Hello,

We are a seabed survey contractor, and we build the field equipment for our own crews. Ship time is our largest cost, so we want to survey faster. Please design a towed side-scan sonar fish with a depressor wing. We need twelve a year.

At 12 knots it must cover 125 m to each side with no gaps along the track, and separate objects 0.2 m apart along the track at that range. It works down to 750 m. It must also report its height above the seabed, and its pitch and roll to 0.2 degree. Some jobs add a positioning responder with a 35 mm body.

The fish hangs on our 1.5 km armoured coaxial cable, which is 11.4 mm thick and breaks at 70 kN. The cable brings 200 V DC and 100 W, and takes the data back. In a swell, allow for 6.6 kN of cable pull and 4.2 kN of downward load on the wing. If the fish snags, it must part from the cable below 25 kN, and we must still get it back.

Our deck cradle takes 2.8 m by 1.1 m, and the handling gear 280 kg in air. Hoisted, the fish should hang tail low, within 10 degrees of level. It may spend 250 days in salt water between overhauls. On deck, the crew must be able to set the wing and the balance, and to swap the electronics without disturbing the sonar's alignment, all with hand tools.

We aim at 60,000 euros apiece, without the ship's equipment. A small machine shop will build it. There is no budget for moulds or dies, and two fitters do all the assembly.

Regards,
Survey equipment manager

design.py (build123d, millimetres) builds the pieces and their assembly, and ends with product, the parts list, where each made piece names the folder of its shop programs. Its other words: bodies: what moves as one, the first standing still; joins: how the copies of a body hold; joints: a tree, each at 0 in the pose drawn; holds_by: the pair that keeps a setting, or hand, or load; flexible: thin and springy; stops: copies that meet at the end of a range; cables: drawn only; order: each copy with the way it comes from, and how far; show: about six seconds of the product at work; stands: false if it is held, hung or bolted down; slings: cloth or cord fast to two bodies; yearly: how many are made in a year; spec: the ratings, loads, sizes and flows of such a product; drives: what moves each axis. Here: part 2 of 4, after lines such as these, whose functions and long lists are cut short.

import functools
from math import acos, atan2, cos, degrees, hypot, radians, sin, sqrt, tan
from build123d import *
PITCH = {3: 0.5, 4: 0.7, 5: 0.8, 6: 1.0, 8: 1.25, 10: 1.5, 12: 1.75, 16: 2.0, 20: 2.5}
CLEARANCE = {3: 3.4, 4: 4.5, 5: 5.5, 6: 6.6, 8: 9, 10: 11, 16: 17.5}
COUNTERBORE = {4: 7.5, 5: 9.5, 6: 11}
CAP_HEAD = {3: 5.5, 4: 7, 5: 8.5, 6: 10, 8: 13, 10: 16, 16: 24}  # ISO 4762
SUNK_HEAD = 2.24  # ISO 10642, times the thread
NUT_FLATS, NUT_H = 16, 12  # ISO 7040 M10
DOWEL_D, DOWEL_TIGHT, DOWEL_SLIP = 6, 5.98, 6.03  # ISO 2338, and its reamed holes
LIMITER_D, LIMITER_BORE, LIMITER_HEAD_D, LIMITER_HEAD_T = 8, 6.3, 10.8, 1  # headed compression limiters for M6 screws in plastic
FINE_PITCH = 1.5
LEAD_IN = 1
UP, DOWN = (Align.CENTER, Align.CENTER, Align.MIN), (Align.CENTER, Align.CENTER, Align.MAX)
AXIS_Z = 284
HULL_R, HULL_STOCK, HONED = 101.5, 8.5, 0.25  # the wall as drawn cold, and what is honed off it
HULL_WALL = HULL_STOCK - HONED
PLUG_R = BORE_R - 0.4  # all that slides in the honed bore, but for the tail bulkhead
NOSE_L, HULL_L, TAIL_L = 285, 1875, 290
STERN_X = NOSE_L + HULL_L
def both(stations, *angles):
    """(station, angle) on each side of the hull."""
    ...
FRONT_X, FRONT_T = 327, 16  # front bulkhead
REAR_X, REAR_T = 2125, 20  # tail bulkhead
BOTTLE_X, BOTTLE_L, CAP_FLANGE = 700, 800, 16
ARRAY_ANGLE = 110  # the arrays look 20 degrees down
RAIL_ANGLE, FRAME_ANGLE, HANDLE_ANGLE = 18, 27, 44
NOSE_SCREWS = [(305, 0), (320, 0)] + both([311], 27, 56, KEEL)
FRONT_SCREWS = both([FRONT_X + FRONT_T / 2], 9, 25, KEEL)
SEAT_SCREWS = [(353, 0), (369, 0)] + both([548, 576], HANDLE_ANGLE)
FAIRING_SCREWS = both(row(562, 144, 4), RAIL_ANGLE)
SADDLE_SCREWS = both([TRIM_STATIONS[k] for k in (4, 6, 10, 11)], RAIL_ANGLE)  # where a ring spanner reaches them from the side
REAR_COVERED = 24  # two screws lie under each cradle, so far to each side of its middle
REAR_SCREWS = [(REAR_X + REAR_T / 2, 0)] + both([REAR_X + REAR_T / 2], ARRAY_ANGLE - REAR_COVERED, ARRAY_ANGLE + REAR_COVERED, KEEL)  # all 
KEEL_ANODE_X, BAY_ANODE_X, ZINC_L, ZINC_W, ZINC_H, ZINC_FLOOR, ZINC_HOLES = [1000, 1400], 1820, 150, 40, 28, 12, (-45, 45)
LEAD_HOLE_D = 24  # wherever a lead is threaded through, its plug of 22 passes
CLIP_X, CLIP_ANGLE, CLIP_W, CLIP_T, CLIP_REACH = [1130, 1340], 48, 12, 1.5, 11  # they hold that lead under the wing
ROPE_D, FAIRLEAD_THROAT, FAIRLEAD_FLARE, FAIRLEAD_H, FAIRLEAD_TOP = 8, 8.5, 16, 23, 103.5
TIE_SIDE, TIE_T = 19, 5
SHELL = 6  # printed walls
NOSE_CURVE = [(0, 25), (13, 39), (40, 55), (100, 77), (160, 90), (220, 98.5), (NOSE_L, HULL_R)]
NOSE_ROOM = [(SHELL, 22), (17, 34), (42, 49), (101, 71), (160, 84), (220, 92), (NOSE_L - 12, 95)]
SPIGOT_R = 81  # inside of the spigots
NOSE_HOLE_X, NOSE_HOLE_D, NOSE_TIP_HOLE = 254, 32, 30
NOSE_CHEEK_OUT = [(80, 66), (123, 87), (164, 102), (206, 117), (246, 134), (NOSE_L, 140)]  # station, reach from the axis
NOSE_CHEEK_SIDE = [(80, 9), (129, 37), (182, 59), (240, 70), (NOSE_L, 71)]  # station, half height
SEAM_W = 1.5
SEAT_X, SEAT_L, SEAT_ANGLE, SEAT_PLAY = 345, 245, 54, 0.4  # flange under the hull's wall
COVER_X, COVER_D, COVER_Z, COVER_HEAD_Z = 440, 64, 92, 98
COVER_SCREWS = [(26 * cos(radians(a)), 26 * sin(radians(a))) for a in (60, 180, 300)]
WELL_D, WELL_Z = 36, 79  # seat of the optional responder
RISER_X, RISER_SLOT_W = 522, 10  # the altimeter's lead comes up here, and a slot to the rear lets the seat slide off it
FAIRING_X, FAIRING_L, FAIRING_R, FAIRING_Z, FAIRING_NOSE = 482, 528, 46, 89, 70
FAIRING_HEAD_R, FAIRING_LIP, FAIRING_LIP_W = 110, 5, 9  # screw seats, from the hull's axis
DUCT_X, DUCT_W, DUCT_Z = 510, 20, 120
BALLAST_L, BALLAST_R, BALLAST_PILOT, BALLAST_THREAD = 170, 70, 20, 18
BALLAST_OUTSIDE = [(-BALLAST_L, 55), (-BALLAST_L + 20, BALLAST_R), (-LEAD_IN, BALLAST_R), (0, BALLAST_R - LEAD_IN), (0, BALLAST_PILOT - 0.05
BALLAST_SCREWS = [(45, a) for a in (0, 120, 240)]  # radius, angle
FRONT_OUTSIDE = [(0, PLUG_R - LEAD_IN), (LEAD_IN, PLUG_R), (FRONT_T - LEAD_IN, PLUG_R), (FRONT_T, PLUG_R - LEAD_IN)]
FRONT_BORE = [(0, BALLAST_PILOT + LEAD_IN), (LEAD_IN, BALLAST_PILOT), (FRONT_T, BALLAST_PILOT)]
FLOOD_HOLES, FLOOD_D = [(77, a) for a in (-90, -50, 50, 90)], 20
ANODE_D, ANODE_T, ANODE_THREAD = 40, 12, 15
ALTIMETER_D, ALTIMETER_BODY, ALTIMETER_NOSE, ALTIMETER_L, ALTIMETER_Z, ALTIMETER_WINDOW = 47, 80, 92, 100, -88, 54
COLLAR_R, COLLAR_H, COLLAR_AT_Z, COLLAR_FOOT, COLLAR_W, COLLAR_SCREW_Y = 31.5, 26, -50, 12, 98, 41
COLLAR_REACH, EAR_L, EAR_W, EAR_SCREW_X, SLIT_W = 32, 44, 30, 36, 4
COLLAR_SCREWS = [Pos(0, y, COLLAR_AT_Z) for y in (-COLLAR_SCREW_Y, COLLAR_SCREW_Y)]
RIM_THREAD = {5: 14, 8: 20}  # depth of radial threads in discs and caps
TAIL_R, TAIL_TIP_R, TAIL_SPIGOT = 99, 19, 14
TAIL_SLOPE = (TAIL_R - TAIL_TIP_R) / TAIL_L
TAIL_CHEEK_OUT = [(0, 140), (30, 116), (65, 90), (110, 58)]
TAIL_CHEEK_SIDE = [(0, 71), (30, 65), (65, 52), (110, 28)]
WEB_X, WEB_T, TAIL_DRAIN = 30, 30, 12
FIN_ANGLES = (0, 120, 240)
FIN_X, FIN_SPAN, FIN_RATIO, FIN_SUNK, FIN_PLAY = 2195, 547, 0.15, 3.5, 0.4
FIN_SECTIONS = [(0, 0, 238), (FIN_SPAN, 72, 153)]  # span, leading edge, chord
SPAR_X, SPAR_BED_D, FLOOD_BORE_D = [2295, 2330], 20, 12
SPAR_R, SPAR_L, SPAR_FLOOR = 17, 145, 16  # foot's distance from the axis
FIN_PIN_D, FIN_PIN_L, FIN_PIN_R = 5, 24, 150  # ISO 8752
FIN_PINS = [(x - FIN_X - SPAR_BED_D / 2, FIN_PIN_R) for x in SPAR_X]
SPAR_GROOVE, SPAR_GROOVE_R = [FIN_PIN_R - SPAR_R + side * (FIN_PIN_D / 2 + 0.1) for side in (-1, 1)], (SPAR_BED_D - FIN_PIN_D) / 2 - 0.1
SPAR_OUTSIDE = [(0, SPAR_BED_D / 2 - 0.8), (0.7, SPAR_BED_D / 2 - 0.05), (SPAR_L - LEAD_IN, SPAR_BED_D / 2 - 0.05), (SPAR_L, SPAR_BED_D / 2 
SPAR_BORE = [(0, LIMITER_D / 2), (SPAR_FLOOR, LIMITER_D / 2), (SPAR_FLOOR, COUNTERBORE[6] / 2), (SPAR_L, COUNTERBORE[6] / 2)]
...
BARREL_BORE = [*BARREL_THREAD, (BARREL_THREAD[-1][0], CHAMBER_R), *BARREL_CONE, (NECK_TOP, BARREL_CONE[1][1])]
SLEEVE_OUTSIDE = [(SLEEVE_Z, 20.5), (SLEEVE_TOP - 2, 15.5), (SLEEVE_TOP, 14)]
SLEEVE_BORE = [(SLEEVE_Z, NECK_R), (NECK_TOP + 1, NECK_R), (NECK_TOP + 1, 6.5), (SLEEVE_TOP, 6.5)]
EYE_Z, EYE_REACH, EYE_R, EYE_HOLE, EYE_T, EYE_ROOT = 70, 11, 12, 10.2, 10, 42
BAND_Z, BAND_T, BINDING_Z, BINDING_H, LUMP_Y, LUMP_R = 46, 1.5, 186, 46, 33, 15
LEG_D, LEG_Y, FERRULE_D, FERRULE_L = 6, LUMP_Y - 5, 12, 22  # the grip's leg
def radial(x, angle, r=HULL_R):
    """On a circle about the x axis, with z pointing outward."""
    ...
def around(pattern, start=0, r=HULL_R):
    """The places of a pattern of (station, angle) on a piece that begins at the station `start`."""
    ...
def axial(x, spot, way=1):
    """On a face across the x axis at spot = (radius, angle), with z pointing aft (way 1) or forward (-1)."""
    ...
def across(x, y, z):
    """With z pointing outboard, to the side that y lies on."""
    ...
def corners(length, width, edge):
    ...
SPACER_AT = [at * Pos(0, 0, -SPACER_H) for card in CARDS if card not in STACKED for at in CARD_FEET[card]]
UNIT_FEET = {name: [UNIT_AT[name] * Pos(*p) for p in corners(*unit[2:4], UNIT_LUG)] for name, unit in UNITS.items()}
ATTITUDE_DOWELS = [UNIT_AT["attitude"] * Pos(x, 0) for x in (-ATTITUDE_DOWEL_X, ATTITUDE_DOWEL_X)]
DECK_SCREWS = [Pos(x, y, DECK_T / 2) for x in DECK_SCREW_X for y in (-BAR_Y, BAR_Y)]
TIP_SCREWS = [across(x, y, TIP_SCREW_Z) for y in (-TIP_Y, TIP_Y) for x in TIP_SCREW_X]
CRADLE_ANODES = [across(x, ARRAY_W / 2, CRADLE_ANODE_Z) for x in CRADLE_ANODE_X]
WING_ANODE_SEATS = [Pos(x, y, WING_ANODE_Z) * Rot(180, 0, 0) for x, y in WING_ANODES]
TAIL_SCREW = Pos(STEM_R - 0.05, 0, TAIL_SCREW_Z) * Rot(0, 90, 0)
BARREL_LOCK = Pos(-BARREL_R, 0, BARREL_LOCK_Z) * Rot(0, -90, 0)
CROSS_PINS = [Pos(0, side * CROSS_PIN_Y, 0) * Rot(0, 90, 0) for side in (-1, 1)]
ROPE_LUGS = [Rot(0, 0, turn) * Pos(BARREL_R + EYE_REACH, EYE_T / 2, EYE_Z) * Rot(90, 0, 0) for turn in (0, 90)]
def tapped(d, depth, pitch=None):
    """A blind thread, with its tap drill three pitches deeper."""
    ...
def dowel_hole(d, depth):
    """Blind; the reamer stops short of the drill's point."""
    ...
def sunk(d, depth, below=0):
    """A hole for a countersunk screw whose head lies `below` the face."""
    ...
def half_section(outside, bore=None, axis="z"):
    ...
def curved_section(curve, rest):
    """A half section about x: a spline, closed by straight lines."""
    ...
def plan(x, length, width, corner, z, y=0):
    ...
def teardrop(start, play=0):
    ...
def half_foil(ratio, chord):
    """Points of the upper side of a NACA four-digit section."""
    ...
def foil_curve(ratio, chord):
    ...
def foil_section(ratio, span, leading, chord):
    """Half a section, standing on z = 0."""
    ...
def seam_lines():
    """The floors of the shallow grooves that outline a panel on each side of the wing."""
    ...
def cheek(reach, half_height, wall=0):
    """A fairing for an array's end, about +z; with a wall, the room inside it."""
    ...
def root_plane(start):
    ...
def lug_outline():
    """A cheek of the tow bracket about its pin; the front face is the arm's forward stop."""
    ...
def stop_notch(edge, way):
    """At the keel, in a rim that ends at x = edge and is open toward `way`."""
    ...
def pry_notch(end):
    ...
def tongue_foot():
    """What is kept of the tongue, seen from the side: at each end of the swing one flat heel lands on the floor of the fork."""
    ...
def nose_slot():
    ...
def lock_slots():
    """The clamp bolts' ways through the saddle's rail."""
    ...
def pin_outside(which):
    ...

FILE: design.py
def make_nose():
    end = FRONT_X - 1
    with BuildPart() as nose:
        revolve(curved_section(NOSE_CURVE, [(NOSE_L, PLUG_R), (end - LEAD_IN, PLUG_R), (end, PLUG_R - LEAD_IN), (end, 0), (0, 0)]), Axis.X)
        with Locations(*around(both([0], ARRAY_ANGLE), r=0)):
            add(cheek(NOSE_CHEEK_OUT, NOSE_CHEEK_SIDE))
            add(cheek(NOSE_CHEEK_OUT[1:], [(NOSE_CHEEK_OUT[1][0], 34), *NOSE_CHEEK_SIDE[2:]], SHELL), mode=Mode.SUBTRACT)
            with Locations(*[(NOSE_L, side * ARRAY_W / 2, CRADLE_R) for side in (-1, 1)]):
                Box(140, 3 * SEAM_W, SEAM_W, mode=Mode.SUBTRACT)  # the cradle's seam runs on
        revolve(curved_section(NOSE_ROOM, [(NOSE_L - 4, SPIGOT_R), (end + 1, SPIGOT_R), (end + 1, 0), (SHELL, 0)]), Axis.X, mode=Mode.SUBTRACT)
        with Locations(radial(NOSE_HOLE_X, 0)):
            Hole(NOSE_HOLE_D / 2, 3 * SHELL)
        with Locations(axial(0, (0, 0), -1)):
            Hole(NOSE_TIP_HOLE / 2, 2 * SHELL)
        with Locations(*around(NOSE_SCREWS, r=PLUG_R)):
            Hole(3, PLUG_R - SPIGOT_R + 1)  # for M5 inserts
    return nose.part


def make_responder_seat():
    """A flush plug in the hull's teardrop opening, with a flange under the wall."""
    x = COVER_X - SEAT_X
    with BuildPart() as seat:
        revolve(half_section([(-1, HULL_R), (SEAT_L, HULL_R)], [(-1, SPIGOT_R + 2), (SEAT_L, SPIGOT_R + 2)], "x"), Axis.X)
        extrude(teardrop(SEAT_X, SEAT_PLAY), HULL_R + 1, dir=(0, 0, 1), mode=Mode.INTERSECT)
        flange = half_section([(0, PLUG_R), (SEAT_L, PLUG_R)], [(0, SPIGOT_R), (SEAT_L, SPIGOT_R)], "x")
        revolve(flange.rotate(Axis.X, 90 - SEAT_ANGLE), Axis.X, 2 * SEAT_ANGLE)
        with Locations((x, 0, WELL_Z)):
            Cylinder(COVER_D / 2, 8, align=(Align.CENTER, Align.CENTER, Align.MIN))
        with Locations((x, 0, HULL_R)):
            CounterBoreHole(WELL_D / 2, COVER_D / 2 + 0.6, HULL_R - COVER_Z, 40)
            with Locations(*COVER_SCREWS):
                Hole(2.5, 40)  # for M4 inserts
        with Locations(radial(RISER_X - SEAT_X, 0)):
            Hole(LEAD_HOLE_D / 2, 30)
        extrude(plan(RISER_X - SEAT_X + SEAT_L / 2, SEAT_L, RISER_SLOT_W, 1, 0), HULL_R + 1, mode=Mode.SUBTRACT)
        with Locations(*around(SEAT_SCREWS, SEAT_X, PLUG_R)):
            Hole(3, PLUG_R - SPIGOT_R + 1)  # for M5 inserts
    return seat.part


def make_responder_cover():
    with BuildPart() as cover:
        Cylinder(COVER_D / 2, HULL_R - COVER_Z + 1, align=(Align.CENTER, Align.CENTER, Align.MIN))
        with Locations(axial(0, (COVER_Z, 180))):
            Cylinder(HULL_R, 2 * COVER_D, mode=Mode.INTERSECT)
        with Locations(*[(x, y, COVER_HEAD_Z - COVER_Z) for x, y in COVER_SCREWS]):
            sunk(4, 10)
    return cover.part


def make_top_fairing():
    """It covers the lead that runs aft from the forward bay."""
    with BuildPart() as fairing:
        with BuildSketch():
            with BuildLine():
                dome = EllipticalCenterArc((FAIRING_NOSE, 0), FAIRING_NOSE, FAIRING_R, start_angle=90, arc_size=90)
                Polyline(dome @ 0, (FAIRING_L, FAIRING_R), (FAIRING_L, 0), dome @ 1)
            make_face()
        revolve(axis=Axis.X, revolution_arc=180)
        with Locations(axial(0, (FAIRING_Z, 180))):
            Cylinder(HULL_R, 3 * FAIRING_L, mode=Mode.SUBTRACT)
        extrude(plan(DUCT_X - FAIRING_X + FAIRING_L / 2, FAIRING_L, DUCT_W, DUCT_W / 2 - 1, 0), DUCT_Z - FAIRING_Z, mode=Mode.SUBTRACT)
        with Locations(*[Pos(0, 0, -FAIRING_Z) * at for at in around(FAIRING_SCREWS, FAIRING_X, FAIRING_HEAD_R + 1)]):
            CounterBoreHole(LIMITER_D / 2, COUNTERBORE[6] / 2, 1, 15)
        for x, angle in FAIRING_SCREWS:
            with Locations(Pos(0, 0, -FAIRING_Z) * radial(x - FAIRING_X, angle, FAIRING_HEAD_R + FAIRING_LIP) * Rot(0, 0, 90 if angle > 0 else -90)):
                Box(12, FAIRING_LIP_W, 20, align=(Align.MIN, Align.CENTER, Align.MIN), mode=Mode.SUBTRACT)  # the counterbore's sharp lip is taken off
    return fairing.part


def make_front_bulkhead():
    with BuildPart() as bulkhead:
        revolve(half_section(FRONT_OUTSIDE, FRONT_BORE, "x"), Axis.X)
        for d, spots in ((FLOOD_D, FLOOD_HOLES), (CLEARANCE[10], BALLAST_SCREWS)):
            with Locations(*[axial(FRONT_T, spot) for spot in spots]):
                Hole(d / 2)
        with Locations(*[at * axial(FRONT_T, (0, 0)) for at in COLLAR_SCREWS]):
            Hole(3)
        with Locations(*around(FRONT_SCREWS, FRONT_X, PLUG_R)):
            tapped(5, RIM_THREAD[5])
        extrude(stop_notch(FRONT_T, 1), HULL_WALL, dir=(0, 0, -1), mode=Mode.SUBTRACT)
    return bulkhead.part


def make_ballast():
    """It trims the fish to hang about 5 degrees tail down in air, and about 4 nose down in water."""
    with BuildPart() as ballast:
        revolve(half_section(BALLAST_OUTSIDE, axis="x"), Axis.X)
        with Locations(*[axial(0, spot) for spot in BALLAST_SCREWS]):
            tapped(10, BALLAST_THREAD)
    return ballast.part


def make_altimeter_collar():
    """A slit collar about z, with a foot on the bulkhead."""
    with BuildPart() as collar:
        with BuildSketch() as top:
            Circle(COLLAR_R)
            Rectangle(EAR_L, EAR_W, align=(Align.MIN, Align.CENTER))
            with Locations((-COLLAR_REACH, 0)):
                Rectangle(COLLAR_FOOT, COLLAR_W, align=(Align.MIN, Align.CENTER))
            fillet([v for v in top.vertices() if abs(hypot(v.X, v.Y) - COLLAR_R) < 0.01 and abs(v.Y) > 1], 5.5)
            Circle(ALTIMETER_D / 2, mode=Mode.SUBTRACT)
            Rectangle(2 * EAR_L, SLIT_W, align=(Align.MIN, Align.CENTER), mode=Mode.SUBTRACT)
        extrude(amount=COLLAR_H / 2, both=True)
        with Locations(*[Pos(0, y, 0) * axial(-COLLAR_REACH, (0, 0), -1) for y in (-COLLAR_SCREW_Y, COLLAR_SCREW_Y)]):
            Hole(LIMITER_D / 2, COLLAR_FOOT + 1)
        for d, side in ((CLEARANCE[5], -1), (5, 1)):
            with Locations(across(EAR_SCREW_X, side * EAR_W / 2, 0)):
                Hole(d / 2, EAR_W / 2)
    return collar.part


# ================================================================ tail
def make_tail_bulkhead():
    with BuildPart() as bulkhead:
        revolve(half_section(REAR_OUTSIDE, REAR_BORE, "x"), Axis.X)
        for d, spots in ((REAR_WINDOW_D, REAR_WINDOWS), (SPINDLE_SLIP, SPINDLE_DOWELS), (EYE_THREAD, [STERN_EYE])):
            with Locations(*[axial(0, spot, -1) for spot in spots]):
                Hole(d / 2)
        with Locations(*around(REAR_SCREWS, REAR_X, REAR_R)):
            tapped(8, RIM_THREAD[8])
        extrude(stop_notch(0, -1), HULL_WALL, dir=(0, 0, -1), mode=Mode.SUBTRACT)
    return bulkhead.part


def make_tail_spindle():
    with BuildPart() as spindle:
        revolve(half_section(SPINDLE_OUTSIDE, axis="x"), Axis.X)
        with Locations(axial(0, (0, 0), -1)):
            tapped(16, SPINDLE_THREAD)
        with Locations(*[axial(0, spot, -1) for spot in SPINDLE_DOWELS]):
            dowel_hole(SPINDLE_TIGHT, SPINDLE_DOWEL_DEPTH + 2)
        with Locations(*around(SPAR_SOCKETS, SPINDLE_X, HUB_R)):
            Hole(SPAR_BED_D / 2, HUB_R - SPAR_R)
        with Locations(*around(SPAR_SOCKETS, SPINDLE_X, SPAR_R)):
            tapped(6, SPAR_THREAD)
    return spindle.part


def make_tail_cone():
    inner = lambda x: TAIL_R - SHELL - TAIL_SLOPE * x
    hub_r, hub_end = HUB_R + SHELL, SPINDLE_X + SPINDLE_L - STERN_X + 1
    room_end = HUB_X - STERN_X + 20
    with BuildPart() as room:
        revolve(half_section([(-TAIL_SPIGOT - 1, SPIGOT_R + 4), (SHELL, SPIGOT_R + 4), (2 * SHELL, inner(2 * SHELL)), (room_end, inner(room_end))], axis="x"), Axis.X)
        with Locations(*around(both([0], ARRAY_ANGLE), r=0)):
            add(cheek(TAIL_CHEEK_OUT[:3], TAIL_CHEEK_SIDE[:3], SHELL))
        revolve(half_section([(WEB_X, hub_r), (TAIL_L, hub_r)], axis="x"), Axis.X, mode=Mode.SUBTRACT)
        with Locations(*[radial(WEB_X, angle, 0) for angle in FIN_ANGLES]):
            Box(TAIL_L, WEB_T + 14, 2 * TAIL_R, align=(Align.MIN, Align.CENTER, Align.MIN), mode=Mode.SUBTRACT)
    with BuildPart() as socket:
        with BuildSketch(Plane.XZ):
            leading, chord = FIN_SECTIONS[0][1:]
            side = half_foil(FIN_RATIO, chord - 8)
            with BuildLine():
                upper = Spline(*[(FIN_X - STERN_X + 9 + x, z + FIN_PLAY) for x, z in side[1:]])
                lower = mirror(upper, Plane.XZ)
                Line(upper @ 1, lower @ 1)
                ThreePointArc(upper @ 0, (FIN_X - STERN_X + 8.5, 0), lower @ 0)
            make_face()
        extrude(amount=-2 * TAIL_R)
        split(bisect_by=root_plane(STERN_X))
    with BuildPart() as cone:
        revolve(half_section([(-TAIL_SPIGOT, PLUG_R - LEAD_IN), (-TAIL_SPIGOT + LEAD_IN, PLUG_R), (0, PLUG_R), (0, TAIL_R), (TAIL_L, TAIL_TIP_R)], axis="x"), Axis.X)
        fillet(cone.edges().group_by(Axis.X)[-1], 8)
        with Locations(*around(both([0], ARRAY_ANGLE), r=0)):
            add(cheek(TAIL_CHEEK_OUT, TAIL_CHEEK_SIDE))
        add(room.part, mode=Mode.SUBTRACT)
        revolve(half_section([(0, HUB_R + 0.4), (hub_end - HUB_EDGE - 0.6, HUB_R + 0.4), (hub_end + 31, TAIL_DRAIN / 2), (TAIL_L + 1, TAIL_DRAIN / 2)], axis="x"), Axis.X, mode=Mode.SUBTRACT)
        with Locations(*[radial(0, angle, 0) * Rot(90, 0, 0) for angle in FIN_ANGLES]):
            add(socket.part, mode=Mode.SUBTRACT)
        with Locations(*around(SPAR_SOCKETS, STERN_X, TAIL_R)):
            Hole(SPAR_BED_D / 2 + 0.2, TAIL_R - SPAR_R)
    return cone.part


def make_fin_port_half():
    """x along the chord, y along the span. Above each spar a bore runs on to the tip: it floods, and a rod through it drives out a snapped spar."""
    bed_end = SPAR_R + SPAR_L
    with BuildPart() as half:
        loft([foil_section(FIN_RATIO, *section) for section in FIN_SECTIONS], ruled=True)
        split(bisect_by=root_plane(FIN_X))
        with BuildSketch(mode=Mode.PRIVATE) as bed:
            with BuildLine():
                step = sqrt(SPAR_BED_D**2 - FLOOD_BORE_D**2) / 2
                Polyline((FLOOD_BORE_D / 2, bed_end + step), (FLOOD_BORE_D / 2, FIN_SPAN + 1), (0, FIN_SPAN + 1), (0, 0), (SPAR_BED_D / 2, 0), (SPAR_BED_D / 2, bed_end))
                RadiusArc((SPAR_BED_D / 2, bed_end), (FLOOD_BORE_D / 2, bed_end + step), -SPAR_BED_D / 2)
            make_face()
        for x in SPAR_X:
            revolve(Pos(x - FIN_X, 0) * Rot(0, 90, 0) * bed.sketch, Axis((x - FIN_X, 0, 0), (0, 1, 0)), mode=Mode.SUBTRACT)
        with Locations(*FIN_PINS):
            Hole(FIN_PIN_D / 2)
    return half.part


def make_fin_starboard_half():
    with BuildPart() as half:
        mirror(make_fin_port_half(), Plane.XY)
    return half.part


def make_fin_spar():
    with BuildPart() as spar:
        revolve(half_section(SPAR_OUTSIDE, SPAR_BORE))
        revolve(half_section([(z, SPAR_BED_D) for z in SPAR_GROOVE], [(z, SPAR_GROOVE_R) for z in SPAR_GROOVE]), mode=Mode.SUBTRACT)
    return spar.part


# ================================================================ arrays
def make_array_cradle():
    with BuildPart() as cradle:
        with BuildSketch(Plane.YZ.offset(ARRAY_GAP)) as section:
            Rectangle(ARRAY_W, CRADLE_H, align=(Align.CENTER, Align.MAX))
            chamfer(section.vertices().group_by(Axis.Y)[-1], SEAM_W)
            with Locations((0, -CRADLE_R)):
                Circle(HULL_R + BED_T, mode=Mode.SUBTRACT)
            Rectangle(SPINE_W + SPINE_PLAY, 2 * (SPINE_H + SPINE_PLAY), mode=Mode.SUBTRACT)
        extrude(amount=ARRAY_L)
        with Locations(*[(x, 0) for x in CRADLE_SCREW_X]):
            CounterBoreHole(ISOLATOR_HOLE / 2, ISOLATOR_SEAT_D / 2, -CRADLE_SEAT_Z)
        for d, stations in ((DOWEL_SLIP, CRADLE_DOWEL_X[1:2]), (LEAD_HOLE_D, CRADLE_LEAD_X)):
            with Locations(*[(x, 0) for x in stations]):
                Hole(d / 2)
        with BuildSketch():
            with Locations(*[(x, 0) for x in CRADLE_DOWEL_X[::2]]):
                SlotOverall(DOWEL_SLOT_L, DOWEL_D + 0.1)
        extrude(amount=-CRADLE_H, mode=Mode.SUBTRACT)
        with Locations(*[(x, side * CLAMP_SCREW_Y) for x, side in CLAMP_SPOTS]):
            tapped(5, CLAMP_THREAD)
        with Locations(*CRADLE_ANODES):
            tapped(6, ANODE_THREAD)
    return cradle.part


def make_cradle_bed():
    with BuildPart() as bed:
        with BuildSketch(Plane.YZ.offset(ARRAY_GAP)):
            with Locations((0, -CRADLE_R)):
                Circle(HULL_R + BED_T)
                Circle(HULL_R, mode=Mode.SUBTRACT)
            Rectangle(BED_W, 2 * CRADLE_R, mode=Mode.INTERSECT)
        extrude(amount=ARRAY_L)
        for d, stations in ((CLEARANCE[6], CRADLE_SCREW_X), (DOWEL_SLIP, CRADLE_DOWEL_X), (LEAD_HOLE_D, LEAD_X)):
            with Locations(*[(x, 0) for x in stations]):
                Hole(d / 2, CRADLE_H)
        with Locations(*[Pos(0, 0, -CRADLE_R) * at for at in around(both([REAR_X + REAR_T / 2], REAR_COVERED), NOSE_L, HULL_R + BED_T)]):
            Hole(10, 2 * BED_T)  # the heads of the tail bulkhead's screws are masked
    return bed.part


def clamp_plan(inner_y, play):
    """A toe clamp or its notch, from inner_y out past the array's edge."""
    with BuildSketch() as sketch:
        with Locations((0, inner_y - play)):
            RectangleRounded(CLAMP_W + 2 * play, 40, CLAMP_R, align=(Align.CENTER, Align.MIN))
    return sketch.sketch

def make_array_carrier():
    with BuildPart() as carrier:
        with BuildSketch(Plane.YZ.offset(ARRAY_GAP)):
            Rectangle(ARRAY_W, CARRIER_T, align=(Align.CENTER, Align.MIN))
            Rectangle(SPINE_W, SPINE_H, align=(Align.CENTER, Align.MAX))
        extrude(amount=ARRAY_L)
        with BuildSketch():
            with Locations(*[(x, 0) for x in LEAD_X]):
                Circle(BOSS_D / 2)
        extrude(amount=BOSS_Z)
        for inner_y, floor in ((HEEL_Y, -1), (TOE_Y, TOE_Z)):
            with BuildSketch(Plane.XY.offset(floor)):
                with Locations(*[Pos(x, 0) * Rot(0, 0, 90 - 90 * side) for x, side in CLAMP_SPOTS]):
                    add(clamp_plan(inner_y, CLAMP_PLAY))
            extrude(amount=2 * CARRIER_T, mode=Mode.SUBTRACT)
        extrude(plan(HULL_L / 2, WINDOW_L, WINDOW_W, WINDOW_R, CARRIER_T - WINDOW_T), CARRIER_T, mode=Mode.SUBTRACT)
        extrude(plan(HULL_L / 2, STAVE_L, STAVE_W, STAVE_R, STAVE_Z), CARRIER_T, mode=Mode.SUBTRACT)
        extrude(plan(HULL_L / 2, WIREWAY_L, WIREWAY_W, WIREWAY_W / 2 - 0.5, WIREWAY_Z), CARRIER_T, mode=Mode.SUBTRACT)
        with Locations(*[(x, 0) for x in LEAD_X]):
            Hole(PORT_THREAD / 2)
        with Locations(*[(HULL_L / 2 + x, 0) for x in FILL_X]):
            Hole(FILL_D / 2)
    return carrier.part


def make_toe_clamp():
    with BuildPart() as clamp:
        extrude(Pos(0, -CLAMP_SCREW_Y, 0) * clamp_plan(HEEL_Y, 0), TOE_Z)
        extrude(Pos(0, -CLAMP_SCREW_Y, TOE_Z) * clamp_plan(TOE_Y, 0), CARRIER_T - TOE_Z)
        split(bisect_by=Plane.XZ.offset(CLAMP_SCREW_Y - ARRAY_W / 2))
        with Locations((0, RELIEF_Y - CLAMP_SCREW_Y)):
            Box(2 * CLAMP_W, ARRAY_W, 2 * CLAMP_RELIEF, align=(Align.CENTER, Align.MAX, Align.CENTER), mode=Mode.SUBTRACT)
        with Locations((0, 0, CARRIER_T)):
            CounterBoreHole(CLEARANCE[5] / 2, COUNTERBORE[5] / 2, CARRIER_T - CLAMP_SEAT_Z)
    return clamp.part


def make_backing():
    """Each hole holds the solder joint on a ceramic's back electrode."""
    with BuildPart() as backing:
        extrude(plan(0, APERTURE, STAVE_W - BOND, 1, 0), BACKING_T)
        with Locations(*[(x - HULL_L / 2, 0) for x in CERAMIC_X]):
            Hole(WIRE_HOLE_D / 2)
    return backing.part


def make_matching_layer():
    with BuildPart() as layer:
        extrude(plan(0, STAVE_L - BOND, STAVE_W - BOND, STAVE_R, 0), MATCHING_T)
    return layer.part


def make_array_potting():
    """Poured under vacuum through the spine, face down, once the wired stave is bonded in; the pressure then finds no void under the ceramics."""
    with BuildPart() as potting:
        extrude(plan(0, STAVE_L, STAVE_W, STAVE_R, STAVE_Z), FOIL_Z - STAVE_Z)
        Box(APERTURE, 2 * STAVE_W, 2 * CARRIER_T, mode=Mode.SUBTRACT)
        extrude(plan(0, WIREWAY_L, WIREWAY_W, WIREWAY_W / 2 - 0.5, WIREWAY_Z), STAVE_Z - WIREWAY_Z)
        with Locations(*[(x - HULL_L / 2, 0, STAVE_Z) for x in CERAMIC_X]):
            Cylinder(WIRE_HOLE_D / 2, BACKING_T, align=UP)
        with Locations(*[(x, 0, -SPINE_H) for x in FILL_X]):
            Cylinder(FILL_D / 2, SPINE_H + WIREWAY_Z, align=UP)
    return potting.part


def make_acoustic_window():
    """Cast in the primed carrier under vacuum; it runs into the gaps round the stave."""
    with BuildPart() as window:
        extrude(plan(0, WINDOW_L, WINDOW_W, WINDOW_R, 0), WINDOW_T)
    return window.part


# ================================================================ pressure bottle
def make_bottle():
    both_ends = lambda end: end + [(BOTTLE_L - x, r) for x, r in end[::-1]]
    with BuildPart() as bottle:
        revolve(half_section(both_ends(BOTTLE_END), both_ends(BOTTLE_MOUTH), "x"), Axis.X)
        with Locations(*around([(end, a) for x, a in KEEPER_SCREWS for end in (-x, BOTTLE_L + x)], r=PIPE_R)):
            Hole(CLEARANCE[5] / 2, PIPE_WALL + 1)
        for end in (0, BOTTLE_L):
            extrude(pry_notch(end), PIPE_R, both=True, mode=Mode.SUBTRACT)
    return bottle.part


def cap_blank():
    """What both caps share: the piston with two O-ring grooves, the relief port, and the threads of the keeper screws."""
    with BuildPart() as cap:
        revolve(half_section(CAP_BLANK, axis="x"), Axis.X)
        for x in GROOVE_X:
            ends = (x, x + GROOVE_W)
            revolve(half_section([(s, PIPE_R) for s in ends], [(s, SEAL_R - GROOVE_DEPTH) for s in ends], "x"), Axis.X, mode=Mode.SUBTRACT)
        with Locations(*around(KEEPER_SCREWS, r=MOUTH_R - 0.05)):
            tapped(5, RIM_THREAD[5])
        with Locations(axial(CAP_FLANGE, (PORT_R, RELIEF_PORT))):
            tapped(PORT_THREAD, PORT_DEPTH, FINE_PITCH)
            Hole(VENT_D / 2)
    return cap.part


def make_front_cap():
    with BuildPart() as cap:
        add(cap_blank())
        with Locations(*[axial(CAP_FLANGE, spot) for spot in STRAP_SCREWS]):
            tapped(6, STRAP_THREAD)
    return cap.part


def make_connector_cap():
    with BuildPart() as cap:
        add(cap_blank())
        with Locations(*[axial(CAP_FLANGE, (PORT_R, angle)) for angle in SOCKET_PORTS]):
            Hole(SOCKET_THREAD / 2, PORT_DEPTH)
            Hole(11.5 / 2)
        with Locations(axial(-PISTON_L, (PORT_R, SENSOR_PORT), -1)):
            tapped(PORT_THREAD, PORT_DEPTH, FINE_PITCH)
            Hole(VENT_D / 2)
        with Locations(axial(-PISTON_L, (0, 0), -1)):
            tapped(5, EARTH_THREAD)
        with Locations(*[axial(-PISTON_L, spot, -1) for spot in DISC_SCREWS]):
            tapped(5, DISC_THREAD)
        with Locations(axial(CAP_FLANGE, (0, 0))):
            tapped(8, CAP_EYE_THREAD)
        with Locations(*around(FLANGE_SCREWS, r=RING_SEAT_R)):
            tapped(8, FLANGE_THREAD)
    return cap.part


def make_centring_ring():
    with BuildPart() as ring:
        revolve(half_section(RING_OUTSIDE, RING_BORE, "x"), Axis.X)
        with Locations(*around(KEEPER_SCREWS, r=PLUG_R)):
            sunk(5, 12, PLUG_R - KEEPER_HEAD_R)
        with Locations(*around(FLANGE_SCREWS, r=PLUG_R)):
            Hole(CLEARANCE[8] / 2, 12)
        extrude(stop_notch(CAP_FLANGE, 1), HULL_WALL, dir=(0, 0, -1), mode=Mode.SUBTRACT)
    return ring.part


def make_extraction_handle():
    mid = STRAP_T / 2
    with BuildPart() as handle:
        with BuildSketch(Plane.YZ):
            with BuildLine():
                half = [(STRAP_FOOT_Y, mid), (STRAP_LEG_Y, mid), (STRAP_LEG_Y, STRAP_H - mid)]
                path = FilletPolyline(*half, *[(-y, z) for y, z in half[::-1]], radius=STRAP_BEND + mid)
            trace(path.edges(), STRAP_T)
        extrude(amount=STRAP_W / 2, both=True)
        with Locations((0, -STRAP_SCREW_Y), (0, STRAP_SCREW_Y)):
            Hole(CLEARANCE[6] / 2)
    return handle.part


def make_chassis_disc():
    with BuildPart() as disc:
        revolve(half_section([(0, DISC_R), (DISC_T, DISC_R)], [(0, DISC_EYE_D / 2), (DISC_T, DISC_EYE_D / 2)], "x"), Axis.X)
        wires, windows = ([(PORT_R, a) for a in angles] for angles in (SOCKET_PORTS, (SENSOR_PORT, RELIEF_PORT)))
        for d, spots in ((DISC_WIRE_D, wires), (DISC_WINDOW_D, windows), (CLEARANCE[5], DISC_SCREWS), (5, [PROBE_SPOT])):
            with Locations(*[axial(0, spot) for spot in spots]):
                Hole(d / 2)
        with Locations(*[Pos(0, y, BAR_Z) * axial(DISC_T, (0, 0)) for y in (-BAR_Y, BAR_Y)]):
            sunk(5, DISC_T + 1)
    return disc.part


def make_chassis_bar():
    """Drawn about the bottle's axis. The two pass the deck's heat to the wall, over a gap of 0.25 and 0.04 m2: 0.2 K a watt."""
    with BuildPart() as bar:
        with BuildSketch(Plane.YZ):
            with Locations((BAR_Y - BAR_SIDE / 2, -DECK_T / 2)):
                Rectangle(BAR_R, BAR_H, align=(Align.MIN, Align.MAX))
            Circle(BAR_R, mode=Mode.INTERSECT)
        extrude(amount=BAR_L)
        with Locations(*[Pos(0, BAR_Y, BAR_Z) * at for at in (axial(0, (0, 0), -1), axial(BAR_L, (0, 0)))]):
            tapped(5, BAR_THREAD)
        with Locations(*[(x - BAR_X, BAR_Y, -DECK_T / 2) for x in DECK_SCREW_X]):
            tapped(4, DECK_THREAD)
    return bar.part


def make_deck():
    """It carries the boards and units on both faces, and leads their heat, about 45 W, to the bars: it runs some 10 K over the water."""
    shift = Pos(-DECK_X, 0, 0)
    with BuildPart() as deck:
        extrude(plan(DECK_L / 2, DECK_L, DECK_W, 4, -DECK_T / 2), DECK_T)
        for x in DECK_WINDOW_X:
            extrude(plan(x - DECK_X, *DECK_WINDOW, -DECK_T), 2 * DECK_T, mode=Mode.SUBTRACT)
        for d, places in ((CLEARANCE[4], DECK_SCREWS), (3, SPACER_AT), (4, sum(UNIT_FEET.values(), [])), (DOWEL_TIGHT, ATTITUDE_DOWELS)):
            with Locations(*[shift * at for at in places]):
                Hole(d / 2, 2 * DECK_T)
    return deck.part


def bare_board(name):
    length = BOARDS[name][0]
    with BuildPart() as board:
        Box(length, BOARD_W, BOARD_T, align=(Align.CENTER, Align.CENTER, Align.MIN))
        with Locations(*corners(length, BOARD_W, BOARD_EDGE)):
            Hole(BOARD_HOLE / 2)
    return board.part


def make_receiver_board():
    return bare_board("Receiver")


def make_multiplexer_board():
    with BuildPart() as board:
        add(bare_board("Multiplexer"))
        with Locations(*JACK_PEGS):
            Hole(JACK_PEG_D / 2)
    return board.part


def make_sensor_board():
    return bare_board("Sensor")


def make_transmitter_board():
    return bare_board("Transmitter")


def make_splitter_board():
    return bare_board("Splitter")


# ================================================================ wing and its mount
def make_tow_saddle():
    """z from the hull's crown."""
    lean = radians(RAIL_ANGLE)
    pad = lambda y: (SADDLE_PAD_R - y * sin(lean)) / cos(lean) - HULL_R
    shoulder = (SADDLE_PAD_R - SADDLE_TOP * cos(lean)) / sin(lean)
    half = [(SADDLE_W / 2, -20), (SADDLE_W / 2, pad(SADDLE_W / 2)), (shoulder, pad(shoulder))]
    with BuildPart() as saddle:
        with BuildSketch(Plane.YZ):
            Polygon(*half, *[(-y, z) for y, z in half[::-1]], align=None)
            with Locations((0, -HULL_R)):
                Circle(HULL_R, mode=Mode.SUBTRACT)
        extrude(amount=SADDLE_L)
        extrude(plan(RAIL_X - SADDLE_X + RAIL_L / 2, RAIL_L, RAIL_T, 3, SADDLE_TOP - HULL_R), RAIL_TOP - SADDLE_TOP)
        with Locations(*[Pos(0, 0, -HULL_R) * at for at in around(SADDLE_SCREWS, SADDLE_X, SADDLE_PAD_R)]):
            Hole(CLEARANCE[8] / 2, 12)
        with Locations(across(PIVOT_X - SADDLE_X, RAIL_T / 2, PIVOT_Z - HULL_R)):
            Hole((WING_PIN_D + 0.03) / 2, RAIL_T)
        extrude(lock_slots(), RAIL_T, both=True, mode=Mode.SUBTRACT)
    return saddle.part


def make_wing_cheek():
    with BuildPart() as wing_cheek:
        with BuildSketch(Plane.XZ) as side:
            Polygon(*CHEEK_OUTLINE, align=None)
            fillet([v for v in side.vertices() if v.Y < -PAD_T - 1], 6.5)
            with Locations(*[(x, LOCK_Z) for x in LOCK_X]):
                Circle(LOCK_HOLE / 2, mode=Mode.SUBTRACT)
            with Locations(WING_PIVOT):
                Circle(WING_PIN_D / 2, mode=Mode.SUBTRACT)
        extrude(amount=CHEEK_T / 2, both=True)
        with Locations(*[(x, 0) for x in BOLT_X[::2]]):
            Hole(5)
        with Locations((BOLT_X[1], 0, -PAD_T)):
            tapped(10, BOLT_THREAD)
    return wing_cheek.part


def pivot_pin(which):
    with BuildPart() as pin:
        revolve(half_section(pin_outside(which)))
        Box(PINS[which][3], 40, 300, mode=Mode.INTERSECT)
    return pin.part


def make_wing_pin():
    return pivot_pin("wing")


def make_arm_pin():
    with BuildPart() as pin:
        add(pivot_pin("arm"))
        with Locations(axial(0, (SPLIT_RING_Z, 0))):
            Hole(SPLIT_RING_HOLE / 2)
    return pin.part


@functools.cache
def wing_half():
    """What both shells share: the section, the flooded bays and the slot for the lead."""
    with BuildPart() as shell:
        loft([foil_section(WING_RATIO, *section) for section in WING_SECTIONS], ruled=True)
        for x, y, length, depth in BAYS:
            extrude(plan(x, length, BAY_W, BAY_R, -1, y), depth + 1, mode=Mode.SUBTRACT)
        extrude(plan(LEAD_SLOT_X, *LEAD_SLOT, 5, -1), 30, mode=Mode.SUBTRACT)
        with Locations(*WING_VENTS):
            Hole(VENT_HOLE_D / 2)
    return shell.part


def make_wing_upper_shell():
    with BuildPart() as shell:
        add(wing_half())
        extrude(plan(PLATE_X, PLATE_L + 1, PLATE_W + 1, PLATE_R + 0.5, PLATE_Z - PAD_T), 20, mode=Mode.SUBTRACT)
        with Locations(*WING_BOLTS):
            Hole(BOLT_SLEEVE_HOLE / 2)
        with Locations(*[(x, y, SKIN_SEAT_Z + 1) for x, y in SKIN_SCREWS]):
            CounterBoreHole(CLEARANCE[4] / 2, COUNTERBORE[4] / 2, 1)
        with Locations((TIE_SCREW_X, 0, TIE_SCREW_Z + TIE_SUNK)):
            sunk(8, 20, TIE_SUNK)
        with Locations(*[Pos(x, y) * Rot(180, 0, 0) for x, y in WING_DOWELS]):
            dowel_hole(DOWEL_SLIP, WING_DOWEL_DEPTH)
        for a, b in seam_lines():
            along = (b - a).normalized()
            with BuildSketch(Plane((a + b) / 2, along, along.cross(Vector(0, 0, 1)).cross(along))):
                SlotCenterToCenter((b - a).length, SEAM_TOOL)
            extrude(amount=3, mode=Mode.SUBTRACT)
    return shell.part


def make_wing_lower_shell():
    with BuildPart() as shell:
        mirror(wing_half(), Plane.XY)
        extrude(plan(*WELL, 1), -30, mode=Mode.SUBTRACT)
        with Locations(*SKIN_SCREWS):
            Hole(2, SKIN_THREAD)
            Hole((4 - PITCH[4]) / 2)
        with Locations((TIE_SCREW_X, 0)):
            Hole(4)
        with Locations(*WING_DOWELS):
            dowel_hole(DOWEL_TIGHT, WING_DOWEL_DEPTH)
        with Locations(*[bay[:2] for bay in BAYS]):
            Hole(VENT_HOLE_D / 2)  # the bays flood
        with Locations(*TIP_SCREWS):
            tapped(3, TIP_THREAD)
        with Locations(*[at * Pos(0, 0, 1) for at in WING_ANODE_SEATS]):
            CounterBoreHole(3, ANODE_D / 2 + 0.5, 1)
    return shell.part


def make_tip_plate():
    """Drawn flat: x from the tip's leading edge, y up."""
    with BuildPart() as plate:
        with BuildSketch() as side:
            with BuildLine():
                curve = foil_curve(WING_RATIO, TIP_CHORD)
                add(curve)
                FilletPolyline(curve @ 1, (TIP_CHORD, -TIP_DROP), (12, -TIP_DROP), (0, 0), radius=5)
            make_face()
            with Locations(*[(x - ROOT_CHORD + TIP_CHORD, TIP_SCREW_Z) for x in TIP_SCREW_X]):
                Circle(CLEARANCE[3] / 2, mode=Mode.SUBTRACT)
        extrude(side.sketch, TIP_T, dir=(0, 0, 1))
    return plate.part


def make_wing_pad():
    with BuildPart() as pad:
        with BuildSketch():
            RectangleRounded(PLATE_L, PLATE_W, PLATE_R)
            with Locations(*[(x - PLATE_X, y) for x, y in WING_BOLTS]):
                Circle(CLEARANCE[10] / 2, mode=Mode.SUBTRACT)
        extrude(amount=PAD_T)
    return pad.part


def make_bracket_plate():
    with BuildPart() as plate:
        with BuildSketch():
            RectangleRounded(PLATE_L, PLATE_W, PLATE_R)
            with Locations(*[(x - PLATE_X, y) for x, y in WING_BOLTS]):
                Circle(CLEARANCE[10] / 2, mode=Mode.SUBTRACT)
            with Locations(*[(ARM_PIN[0] + x - PLATE_X, side * (LUG_GAP + PLATE_T) / 2) for x in LUG_TABS for side in (-1, 1)]):
                Rectangle(TAB_L + TAB_PLAY, PLATE_T + TAB_PLAY, mode=Mode.SUBTRACT)
        extrude(amount=PLATE_T)
    return plate.part


def make_bracket_lug():
    """Drawn flat about its pin; two tabs stand in the plate's slots and are welded from below."""
    with BuildPart() as lug:
        with BuildSketch():
            Polygon(*lug_outline(), align=None)
            with Locations(*[(x, LUG_BASE) for x in LUG_TABS]):
                Rectangle(TAB_L, 2 * TAB_H)
            Circle(BUSH_SEAT_D / 2, mode=Mode.SUBTRACT)
        extrude(amount=PLATE_T)
    return lug.part


def make_pivot_bush():
    with BuildPart() as bush:
        revolve(half_section(BUSH_OUTSIDE, BUSH_BORE))
    return bush.part


def make_frame_foot():
    """Drawn flat, across the hull: y up from the hull's crown."""
    with BuildPart() as foot:
        with BuildSketch() as side:
            with Locations((0, -HULL_R)):
                Circle(FOOT_PAD_R)
                Polygon((0, 0), (200 * tan(radians(FOOT_ANGLE)), 200), (-200 * tan(radians(FOOT_ANGLE)), 200), align=None, mode=Mode.INTERSECT)
            for way in (-1, 1):
                with Locations(Pos(way * ROD_Y, ROD_Z - HULL_R) * Rot(0, 0, -way * RAIL_ANGLE)):
                    Circle(FOOT_BOSS_R)
                    Rectangle(2 * FOOT_BOSS_R - 8, 28, align=(Align.CENTER, Align.MAX))
                    Circle(ROD_HOLE / 2, mode=Mode.SUBTRACT)
            with Locations((0, -HULL_R)):
                Circle(HULL_R, mode=Mode.SUBTRACT)
        extrude(amount=FOOT_T / 2, both=True)
        with Locations(*foot_holes()):
            Hole(CLEARANCE[6] / 2, FOOT_PAD_R - HULL_R + 1)
    return foot.part


def foot_holes():
    return [Pos(0, -HULL_R) * Rot(0, 0, angle) * Rot(-90, 0, 0) * Pos(0, 0, FOOT_PAD_R) for angle in (-FRAME_ANGLE, FRAME_ANGLE)]


def make_frame_rod():
    with BuildPart() as rod:
        revolve(half_section([(0, ROD_D / 2), (ROD_L, ROD_D / 2)], axis="x"), Axis.X)
    return rod.part


def make_cross_bar():
    with BuildPart() as bar:
        extrude(plan(0, CROSS_W, CROSS_L, 3, 0), CROSS_T)
        with Locations(*[(0, JUMPER_Y + side * (JUMPER_D + LASH_HOLE - 2) / 2) for side in (-1, 1)]):
            Hole(LASH_HOLE / 2)
    return bar.part


# ================================================================ tow arm and termination
def make_arm_tube():
    """Its slotted foot straddles the bracket; the slot's root is the stop both ways."""
    with BuildPart() as arm:
        revolve(half_section([(-FORK_R, ARM_R), (ARM_TUBE_L, ARM_R)], ARM_BORE))
        with Locations((0, 0, ARM_SEAM)):
            add(sleeve(3 * ARM_R, ARM_SEAM_W, 2 * (ARM_R - ARM_SEAM_DEPTH), -ARM_SEAM_W / 2), mode=Mode.SUBTRACT)
        with BuildSketch(Plane.XZ):
            Rectangle(3 * ARM_R, 2 * FORK_R, align=(Align.CENTER, Align.MAX))
            Circle(FORK_R, mode=Mode.SUBTRACT)
            Circle(ARM_PIN_D / 2)
        extrude(amount=2 * ARM_R, both=True, mode=Mode.SUBTRACT)
        Box(3 * ARM_R, FORK_GAP, 2 * FORK_ROOT, mode=Mode.SUBTRACT)
        with BuildSketch(Plane.YZ):
            for z, length in ARM_WINDOWS:
                with Locations((0, z)):
                    RectangleRounded(ARM_WINDOW_W, length, ARM_WINDOW_R)
        extrude(amount=-2 * ARM_R, mode=Mode.SUBTRACT)
        with Locations(across(0, -ARM_R, KEEPER_Z)):
            Hole(2.5, ARM_WALL + 1)
        with Locations(across(0, ARM_R, ARM_L + SHEAR_Z)):
            Hole(SHEAR_THREAD / 2)
    return arm.part


def make_arm_head():
    """The floor of its fork is the knuckle's stop. The lead is laid in through a slot in its front."""
    with BuildPart() as head:
        revolve(half_section(ARM_HEAD_OUTSIDE, ARM_HEAD_BORE))
        with Locations((0, 0, -KNUCKLE_ROOT)):
            Box(3 * KNUCKLE_R, KNUCKLE_GAP, 3 * TINE, align=UP, mode=Mode.SUBTRACT)
        with BuildSketch(Plane.XZ):
            Rectangle(3 * KNUCKLE_R, 2 * TINE, align=(Align.CENTER, Align.MIN))
            Circle(TINE, mode=Mode.SUBTRACT)
        extrude(amount=2 * KNUCKLE_R, both=True, mode=Mode.SUBTRACT)
        Box(2 * KNUCKLE_R, 2 * CORE_BORE_R, 2 * ARM_L, align=(Align.MAX, Align.CENTER, Align.CENTER), mode=Mode.SUBTRACT)
        for d, z in ((TRUNNION_BUSH_D, 0), (SHEAR_HOLE, SHEAR_Z)):
            with Locations(across(0, KNUCKLE_R, z)):
                Hole(d / 2)
        with Locations(TAIL_SCREW):
            Hole(2, STEM_R - CORE_BORE_R)
    return head.part


def make_connector_holder():
    with BuildPart() as holder:
        revolve(half_section(HOLDER_OUTSIDE, HOLDER_BORE))
        with Locations(across(0, -ARM_R, 0)):
            Hole(CLEARANCE[5] / 2, ARM_R - 5)
    return holder.part


def make_termination_tongue():
    with BuildPart() as tongue:
        revolve(half_section(TONGUE_OUTSIDE, TONGUE_BORE))
        extrude(tongue_foot(), TONGUE_R, both=True, mode=Mode.INTERSECT)
        with Locations(*[(0, side * (TONGUE_T / 2 + 5), 0) for side in (-1, 1)]):
            Box(3 * TONGUE_R, 10, 2 * COLLAR_Z, mode=Mode.SUBTRACT)
        extrude(nose_slot(), -KNUCKLE_ROOT, mode=Mode.SUBTRACT)
        with Locations(across(0, TONGUE_T / 2, 0)):
            Hole(TRUNNION_D / 2)
        with Locations(*CROSS_PINS):
            Hole(CROSS_PIN_D / 2)
    return tongue.part


def make_trunnion():
    with BuildPart() as trunnion:
        revolve(half_section(TRUNNION_OUTSIDE))
        with Locations(axial(0, (CROSS_PIN_Y - TRUNNION_Y, 0))):
            Hole(CROSS_PIN_D / 2)
        with Locations((0, 0, TRUNNION_L)):
            tapped(5, PULLER_THREAD)
    return trunnion.part


def make_shear_screw():
    with BuildPart() as screw:
        revolve(half_section(SHEAR_OUTSIDE))
        with Locations((0, 0, SHEAR_BODY)):
            Box(2 * SHEAR_THREAD, SHEAR_SLOT, 2 * SHEAR_SLOT, mode=Mode.SUBTRACT)
    return screw.part


def make_termination_barrel():
    """The cable's armour is splayed and potted in its cone."""
    with BuildPart() as barrel:
        revolve(half_section(BARREL_OUTSIDE, BARREL_BORE))
        with Locations(BARREL_LOCK):
            Hole(2.5, BARREL_R)
    return barrel.part

def make_rope_lug():
    """Drawn flat about its eye; its straight edge is welded to the barrel."""
    with BuildPart() as lug:
        with BuildSketch():
            Circle(EYE_R)
            with Locations((-EYE_REACH, 0)):
                Rectangle(4, EYE_ROOT)
            make_hull()
            with Locations((-EYE_REACH, 0)):
                Rectangle(EYE_R, 2 * EYE_ROOT, align=(Align.MAX, Align.CENTER), mode=Mode.SUBTRACT)
            Circle(EYE_HOLE / 2, mode=Mode.SUBTRACT)
        extrude(amount=EYE_T)
    return lug.part


def make_bend_restrictor():
    with BuildPart() as sleeve:
        revolve(half_section(SLEEVE_OUTSIDE, SLEEVE_BORE))
    return sleeve.part


# ================================================================ bought parts
def round_part(outside, bore=None):
    with BuildPart() as part:
        revolve(half_section(outside, bore))
    return part.part


def sleeve(d, length, bore=0, start=0):
    ends = (start, start + length)
    return round_part([(z, d / 2) for z in ends], [(z, bore / 2) for z in ends])


def hexagon(flats, z=0):
    with BuildSketch(Plane.XY.offset(z)) as sketch:
        RegularPolygon(flats / 2, 6, major_radius=False)
    return sketch.sketch


@functools.cache
def cap_screw(d, length):
    with BuildPart() as screw:
        revolve(half_section([(-length, d / 2), (0, d / 2), (0, CAP_HEAD[d] / 2), (d, CAP_HEAD[d] / 2)]))
        extrude(hexagon(0.8 * d, 0.45 * d), d, mode=Mode.SUBTRACT)
    return screw.part


@functools.cache
def sunk_screw(d, length):
    with BuildPart() as screw:
        revolve(half_section([(-length, d / 2), (-(SUNK_HEAD - 1) * d / 2, d / 2), (0, SUNK_HEAD * d / 2)]))
        extrude(hexagon(0.62 * d, -0.44 * d), d, mode=Mode.SUBTRACT)
    return screw.part


def button_screw(d, length):
    return round_part([(-length, d / 2), (0, d / 2), (0, 0.95 * d), (0.2 * d, 0.9 * d), (0.55 * d, 0.4 * d)])


def hex_part(d, length, flats, height, nose=None, bore=0):
    with BuildPart() as part:
        Cylinder(d / 2, length, align=DOWN)
        extrude(hexagon(flats), height)
        if nose:
            Cylinder(nose[0] / 2, nose[1], align=UP)
        if bore:
            with Locations((0, 0, height)):
                Hole(bore / 2, height - 1)
    return part.part


def bulkhead_connector(d):
    with BuildPart() as connector:
        add(hex_part(SOCKET_THREAD, 12, 19, SOCKET_HEX_H, (18.5, SOCKET_SHOULDER)))
        Cylinder(d / 2, SOCKET_L, align=UP)
    return connector.part


def cable_plug(kind):
    """It is moulded on its lead, which runs on to the contacts."""
    thread_r, lead_r, depth = SOCKETS[kind][1] / 2, LEAD_D[kind] / 2, SOCKET_L - SOCKET_SHOULDER
    return round_part([(0, 11), (20, 11), (22, 8), (PLUG_L, 6)], [(0, thread_r), (depth, thread_r), (depth, lead_r), (PLUG_L, lead_r)])


def make_jumper_plug():
    """The holder's screw stands in its waist."""
    waist = [(KEEPER_Z - WAIST_L / 2, INLINE_D / 2), (KEEPER_Z - WAIST_L / 2, WAIST_D / 2), (KEEPER_Z + WAIST_L / 2, WAIST_D / 2), (KEEPER_Z + WAIST_L / 2, INLINE_D / 2)]
    tip = INLINE_FACE + PROBE_L
    return round_part([(INLINE_Z, INLINE_D / 2), *waist, (INLINE_FACE, INLINE_D / 2), (INLINE_FACE, PROBE_D / 2), (tip - 3, PROBE_D / 2), (tip, PROBE_D / 2 - 3)])


def make_core_socket():
    shoulder, top, floor = INLINE_FACE + INLINE_SHELL_L, ARM_L + TAIL_TOP, INLINE_FACE + PROBE_L + 1
    return round_part([(INLINE_FACE, INLINE_SHELL_D / 2), (shoulder - 4, INLINE_SHELL_D / 2), (shoulder, INLINE_TAIL_D / 2), (top, INLINE_TAIL_D / 2)],
                      [(INLINE_FACE, PROBE_D / 2 + 2), (INLINE_FACE + 2, PROBE_D / 2), (floor, PROBE_D / 2), (floor, 0), (top, 0)])


def spring_pin(d, length):
    """About its middle; its slit is not drawn"""
    return sleeve(d, length, 0.6 * d, -length / 2)


def make_hull_anode():
    with BuildPart() as anode:
        with BuildSketch(Plane.XZ):
            Trapezoid(ZINC_L, ZINC_H, 60, align=(Align.CENTER, Align.MIN))
        extrude(amount=ZINC_W / 2, both=True)
        with Locations(*[(x, 0, ZINC_H) for x in ZINC_HOLES]):
            CounterBoreHole(CLEARANCE[6] / 2, COUNTERBORE[6] / 2, ZINC_H - ZINC_FLOOR)
    return anode.part


def make_altimeter():
    """Its socket is on top."""
    thread_r = SOCKETS["Altimeter connector"][1] / 2
    return round_part([(0, ALTIMETER_D / 2), (ALTIMETER_BODY, ALTIMETER_D / 2), (ALTIMETER_BODY, 9), (ALTIMETER_NOSE, 9), (ALTIMETER_NOSE, thread_r), (ALTIMETER_L, thread_r)])


def make_lead_clip():
    """A loop beside a screw's foot."""
    with BuildPart() as clip:
        with BuildSketch(Plane.YZ):
            with Locations((-CLIP_REACH / 2 + 2.5, 0)):
                Rectangle(CLIP_REACH + 5, 2 * CLIP_T, align=(Align.CENTER, Align.MIN))
            with Locations((-CLIP_REACH, 3.2 + CLIP_T)):
                Circle(3.2 + CLIP_T)
                Circle(3.2, mode=Mode.SUBTRACT)
        extrude(amount=CLIP_W / 2, both=True)
        Hole(CLEARANCE[4] / 2)
    return clip.part


def make_lock_nut():
    with BuildPart() as nut:
        extrude(hexagon(NUT_FLATS), 0.75 * NUT_H)
        Cylinder(0.45 * NUT_FLATS, NUT_H, align=UP)
        Hole(PIN_THREAD / 2)
    return nut.part


def eye_bolt(d, length, collar, reach, eye_r, wire_r):
    with BuildPart() as bolt:
        Cylinder(d / 2, length, align=DOWN)
        revolve(half_section([(0, collar / 2), (collar / 8, collar / 2), (reach - eye_r, 0.8 * wire_r)]))
        with Locations(Pos(0, 0, reach) * Rot(0, 90, 0)):
            Torus(eye_r, wire_r)
    return bolt.part


def make_o_ring():
    with BuildPart() as ring:
        Torus((ORING_BORE + ORING_CORD) / 2, ORING_CORD / 2)
    return ring.part


def make_split_ring():
    with BuildPart() as ring:
        Torus(SPLIT_RING_R, SPLIT_RING_WIRE / 2)
    return ring.part


def make_ceramic():
    with BuildPart() as tile:
        Box(CERAMIC_PITCH - BOND, STAVE_W - BOND, CERAMIC_T, align=UP)
    return tile.part


def make_ground_foil():
    with BuildPart() as foil:
        Box(FOIL_L, FOIL_W, FOIL_T, align=UP)
    return foil.part


def make_tie_mount():
    with BuildPart() as mount:
        extrude(plan(0, TIE_SIDE, TIE_SIDE, 1.5, 0), TIE_T)
        with Locations((0, 0, TIE_T)):
            sunk(4, TIE_T + 1)
    return mount.part


def make_cable_tie():
    """Through a cross bar and round the jumper; z from the bar's top."""
    depth, width = CROSS_T + ROD_D / 2 + JUMPER_D / 2 + 0.5, JUMPER_D + 1.4
    with BuildPart() as tie:
        with BuildSketch(Plane.YZ) as loop:
            with Locations((0, LASH_T)):
                Rectangle(width + 2 * LASH_T, depth + 2 * LASH_T, align=(Align.CENTER, Align.MAX))
            fillet(loop.vertices().group_by(Axis.Y)[0], JUMPER_D / 2 + LASH_T)
            Rectangle(width, depth - JUMPER_D / 2, align=(Align.CENTER, Align.MAX), mode=Mode.SUBTRACT)
            with Locations((0, JUMPER_D / 2 - depth)):
                RectangleRounded(width, JUMPER_D, JUMPER_D / 2 - 0.1, mode=Mode.SUBTRACT)
        extrude(amount=LASH_W / 2, both=True)
        Box(6, 5, 4.5, align=UP)
    return tie.part


def make_rope_tie():
    """Round the port rod and the safety rope."""
    with BuildPart() as tie:
        for grown, mode in ((LASH_T, Mode.ADD), (0, Mode.SUBTRACT)):
            with BuildSketch(Plane.YZ):
                for place, d in (((-ROD_Y, ROD_Z), ROD_D), (ROPE_LINE, ROPE_D)):
                    with Locations(place):
                        Circle(d / 2 + grown)
                make_hull()
            extrude(amount=LASH_W / 2, both=True, mode=mode)
        with Locations((0, ROPE_LINE[0], ROPE_LINE[1] + ROPE_D / 2)):
            Box(6, 5, 4.5, align=UP)
    return tie.part


def make_edge_strip():
    """It lines a window of the deck."""
    grown = lambda by, z: plan(0, DECK_WINDOW[0] + 2 * by, DECK_WINDOW[1] + 2 * by, DECK_WINDOW[2] + by, z)
    with BuildPart() as strip:
        extrude(grown(STRIP_T, 0), DECK_T / 2 + STRIP_T, both=True)
        extrude(grown(2 * STRIP_T, 0), DECK_T / 2, both=True, mode=Mode.SUBTRACT)
        extrude(grown(0, 0), DECK_T / 2, both=True)
        extrude(grown(-STRIP_T, 0), DECK_T, both=True, mode=Mode.SUBTRACT)
    return strip.part


def make_earth_tag():
    with BuildPart() as tag:
        with BuildSketch():
            Circle(5)
            Rectangle(TAG_REACH, 4, align=(Align.MIN, Align.CENTER))
            Circle(CLEARANCE[5] / 2, mode=Mode.SUBTRACT)
        extrude(amount=TAG_T)
        with Locations((TAG_REACH, 0)):
            Cylinder(2.2, TAG_H, align=UP)
    return tag.part


def limiter(length):
    return round_part([(-length, LIMITER_D / 2), (0, LIMITER_D / 2), (0, LIMITER_HEAD_D / 2), (LIMITER_HEAD_T, LIMITER_HEAD_D / 2)], [(z, LIMITER_BORE / 2) for z in (-length, LIMITER_HEAD_T)])


def cased_unit(name):
    """A bought case with a lug at each corner."""
    length, width, height, foot, d = UNITS[name][2:]
    with BuildPart() as unit:
        extrude(plan(0, length, width, 4, 0), height)
        with Locations(*[(x, y, foot) for x, y in corners(length, width, 0)]):
            Box(4 * UNIT_LUG, 4 * UNIT_LUG, height, align=UP, mode=Mode.SUBTRACT)
        with Locations(*corners(length, width, UNIT_LUG)):
            Hole(CLEARANCE[d] / 2)
        if name == "attitude":
            with Locations((-ATTITUDE_DOWEL_X, 0), (ATTITUDE_DOWEL_X, 0)):
                Hole(DOWEL_SLIP / 2, 8)
    return unit.part


def make_diamond_pin():
    """Pressed in with its two lands across the line of the pins: it sets the attitude unit's heading, and leaves the pins' distance free."""
    slope = tan(radians(DIAMOND_FLANK))
    waist = (DIAMOND_LAND + slope * sqrt(DIAMOND_D**2 - DIAMOND_LAND**2)) / 2
    with BuildPart() as pin:
        Cylinder(DIAMOND_D / 2, DIAMOND_H, align=UP)
        chamfer(pin.edges().sort_by(Axis.Z)[-1], DIAMOND_LEAD)
        with BuildSketch():
            Polygon((waist, 0), (0, waist / slope), (-waist, 0), (0, -waist / slope), align=None)
        extrude(amount=DIAMOND_H, mode=Mode.INTERSECT)
        Cylinder(DOWEL_D / 2, ATTITUDE_DOWEL_SEAT, align=DOWN)
    return pin.part


def make_barrel_tape():
    with BuildPart() as tape:
        add(sleeve(2 * (BARREL_R + BAND_T), SLEEVE_Z - BAND_Z, 2 * BARREL_R, BAND_Z))
        with Locations(*ROPE_LUGS):
            Box(3 * EYE_R, EYE_ROOT, EYE_T, align=UP, mode=Mode.SUBTRACT)
    return tape.part


def make_grip_binding():
    """Tape round the bend restrictor and the eye of the cable grip."""
    with BuildPart() as binding:
        with BuildSketch(Plane.XY.offset(BINDING_Z)):
            Circle(BARREL_R)
            with Locations((0, LUMP_Y)):
                Circle(LUMP_R)
            make_hull()
        extrude(amount=BINDING_H)
        with BuildSketch(Plane.YZ):
            with Locations((-BARREL_R - 14, BINDING_Z)):
                RectangleRounded(BARREL_R + 14 + LUMP_Y + LUMP_R, BINDING_H, 13, align=Align.MIN)
        extrude(amount=2 * BARREL_R, both=True, mode=Mode.INTERSECT)
        revolve(half_section(SLEEVE_OUTSIDE), mode=Mode.SUBTRACT)
        with Locations((0, LEG_Y, BINDING_Z)):
            Hole(4)
    return binding.part


# ================================================================ the assembly
FISH = Pos(0, 0, AXIS_Z)
WING = FISH * Pos(PIVOT_X, 0, PIVOT_Z) * Rot(0, -INCIDENCE, 0) * Pos(-WING_PIVOT[0], 0, -WING_PIVOT[1])
LUGS = WING * Pos(ARM_PIN[0], 0, ARM_PIN[1])
ARM = LUGS * Rot(0, -ARM_LEAN, 0)
ARM_TOP = ARM * Pos(0, 0, ARM_L)
KNUCKLE = ARM_TOP * Rot(0, KNUCKLE_BACK, 0)
ARRAYS = [FISH * radial(NOSE_L, side * ARRAY_ANGLE, CRADLE_R) for side in (-1, 1)]
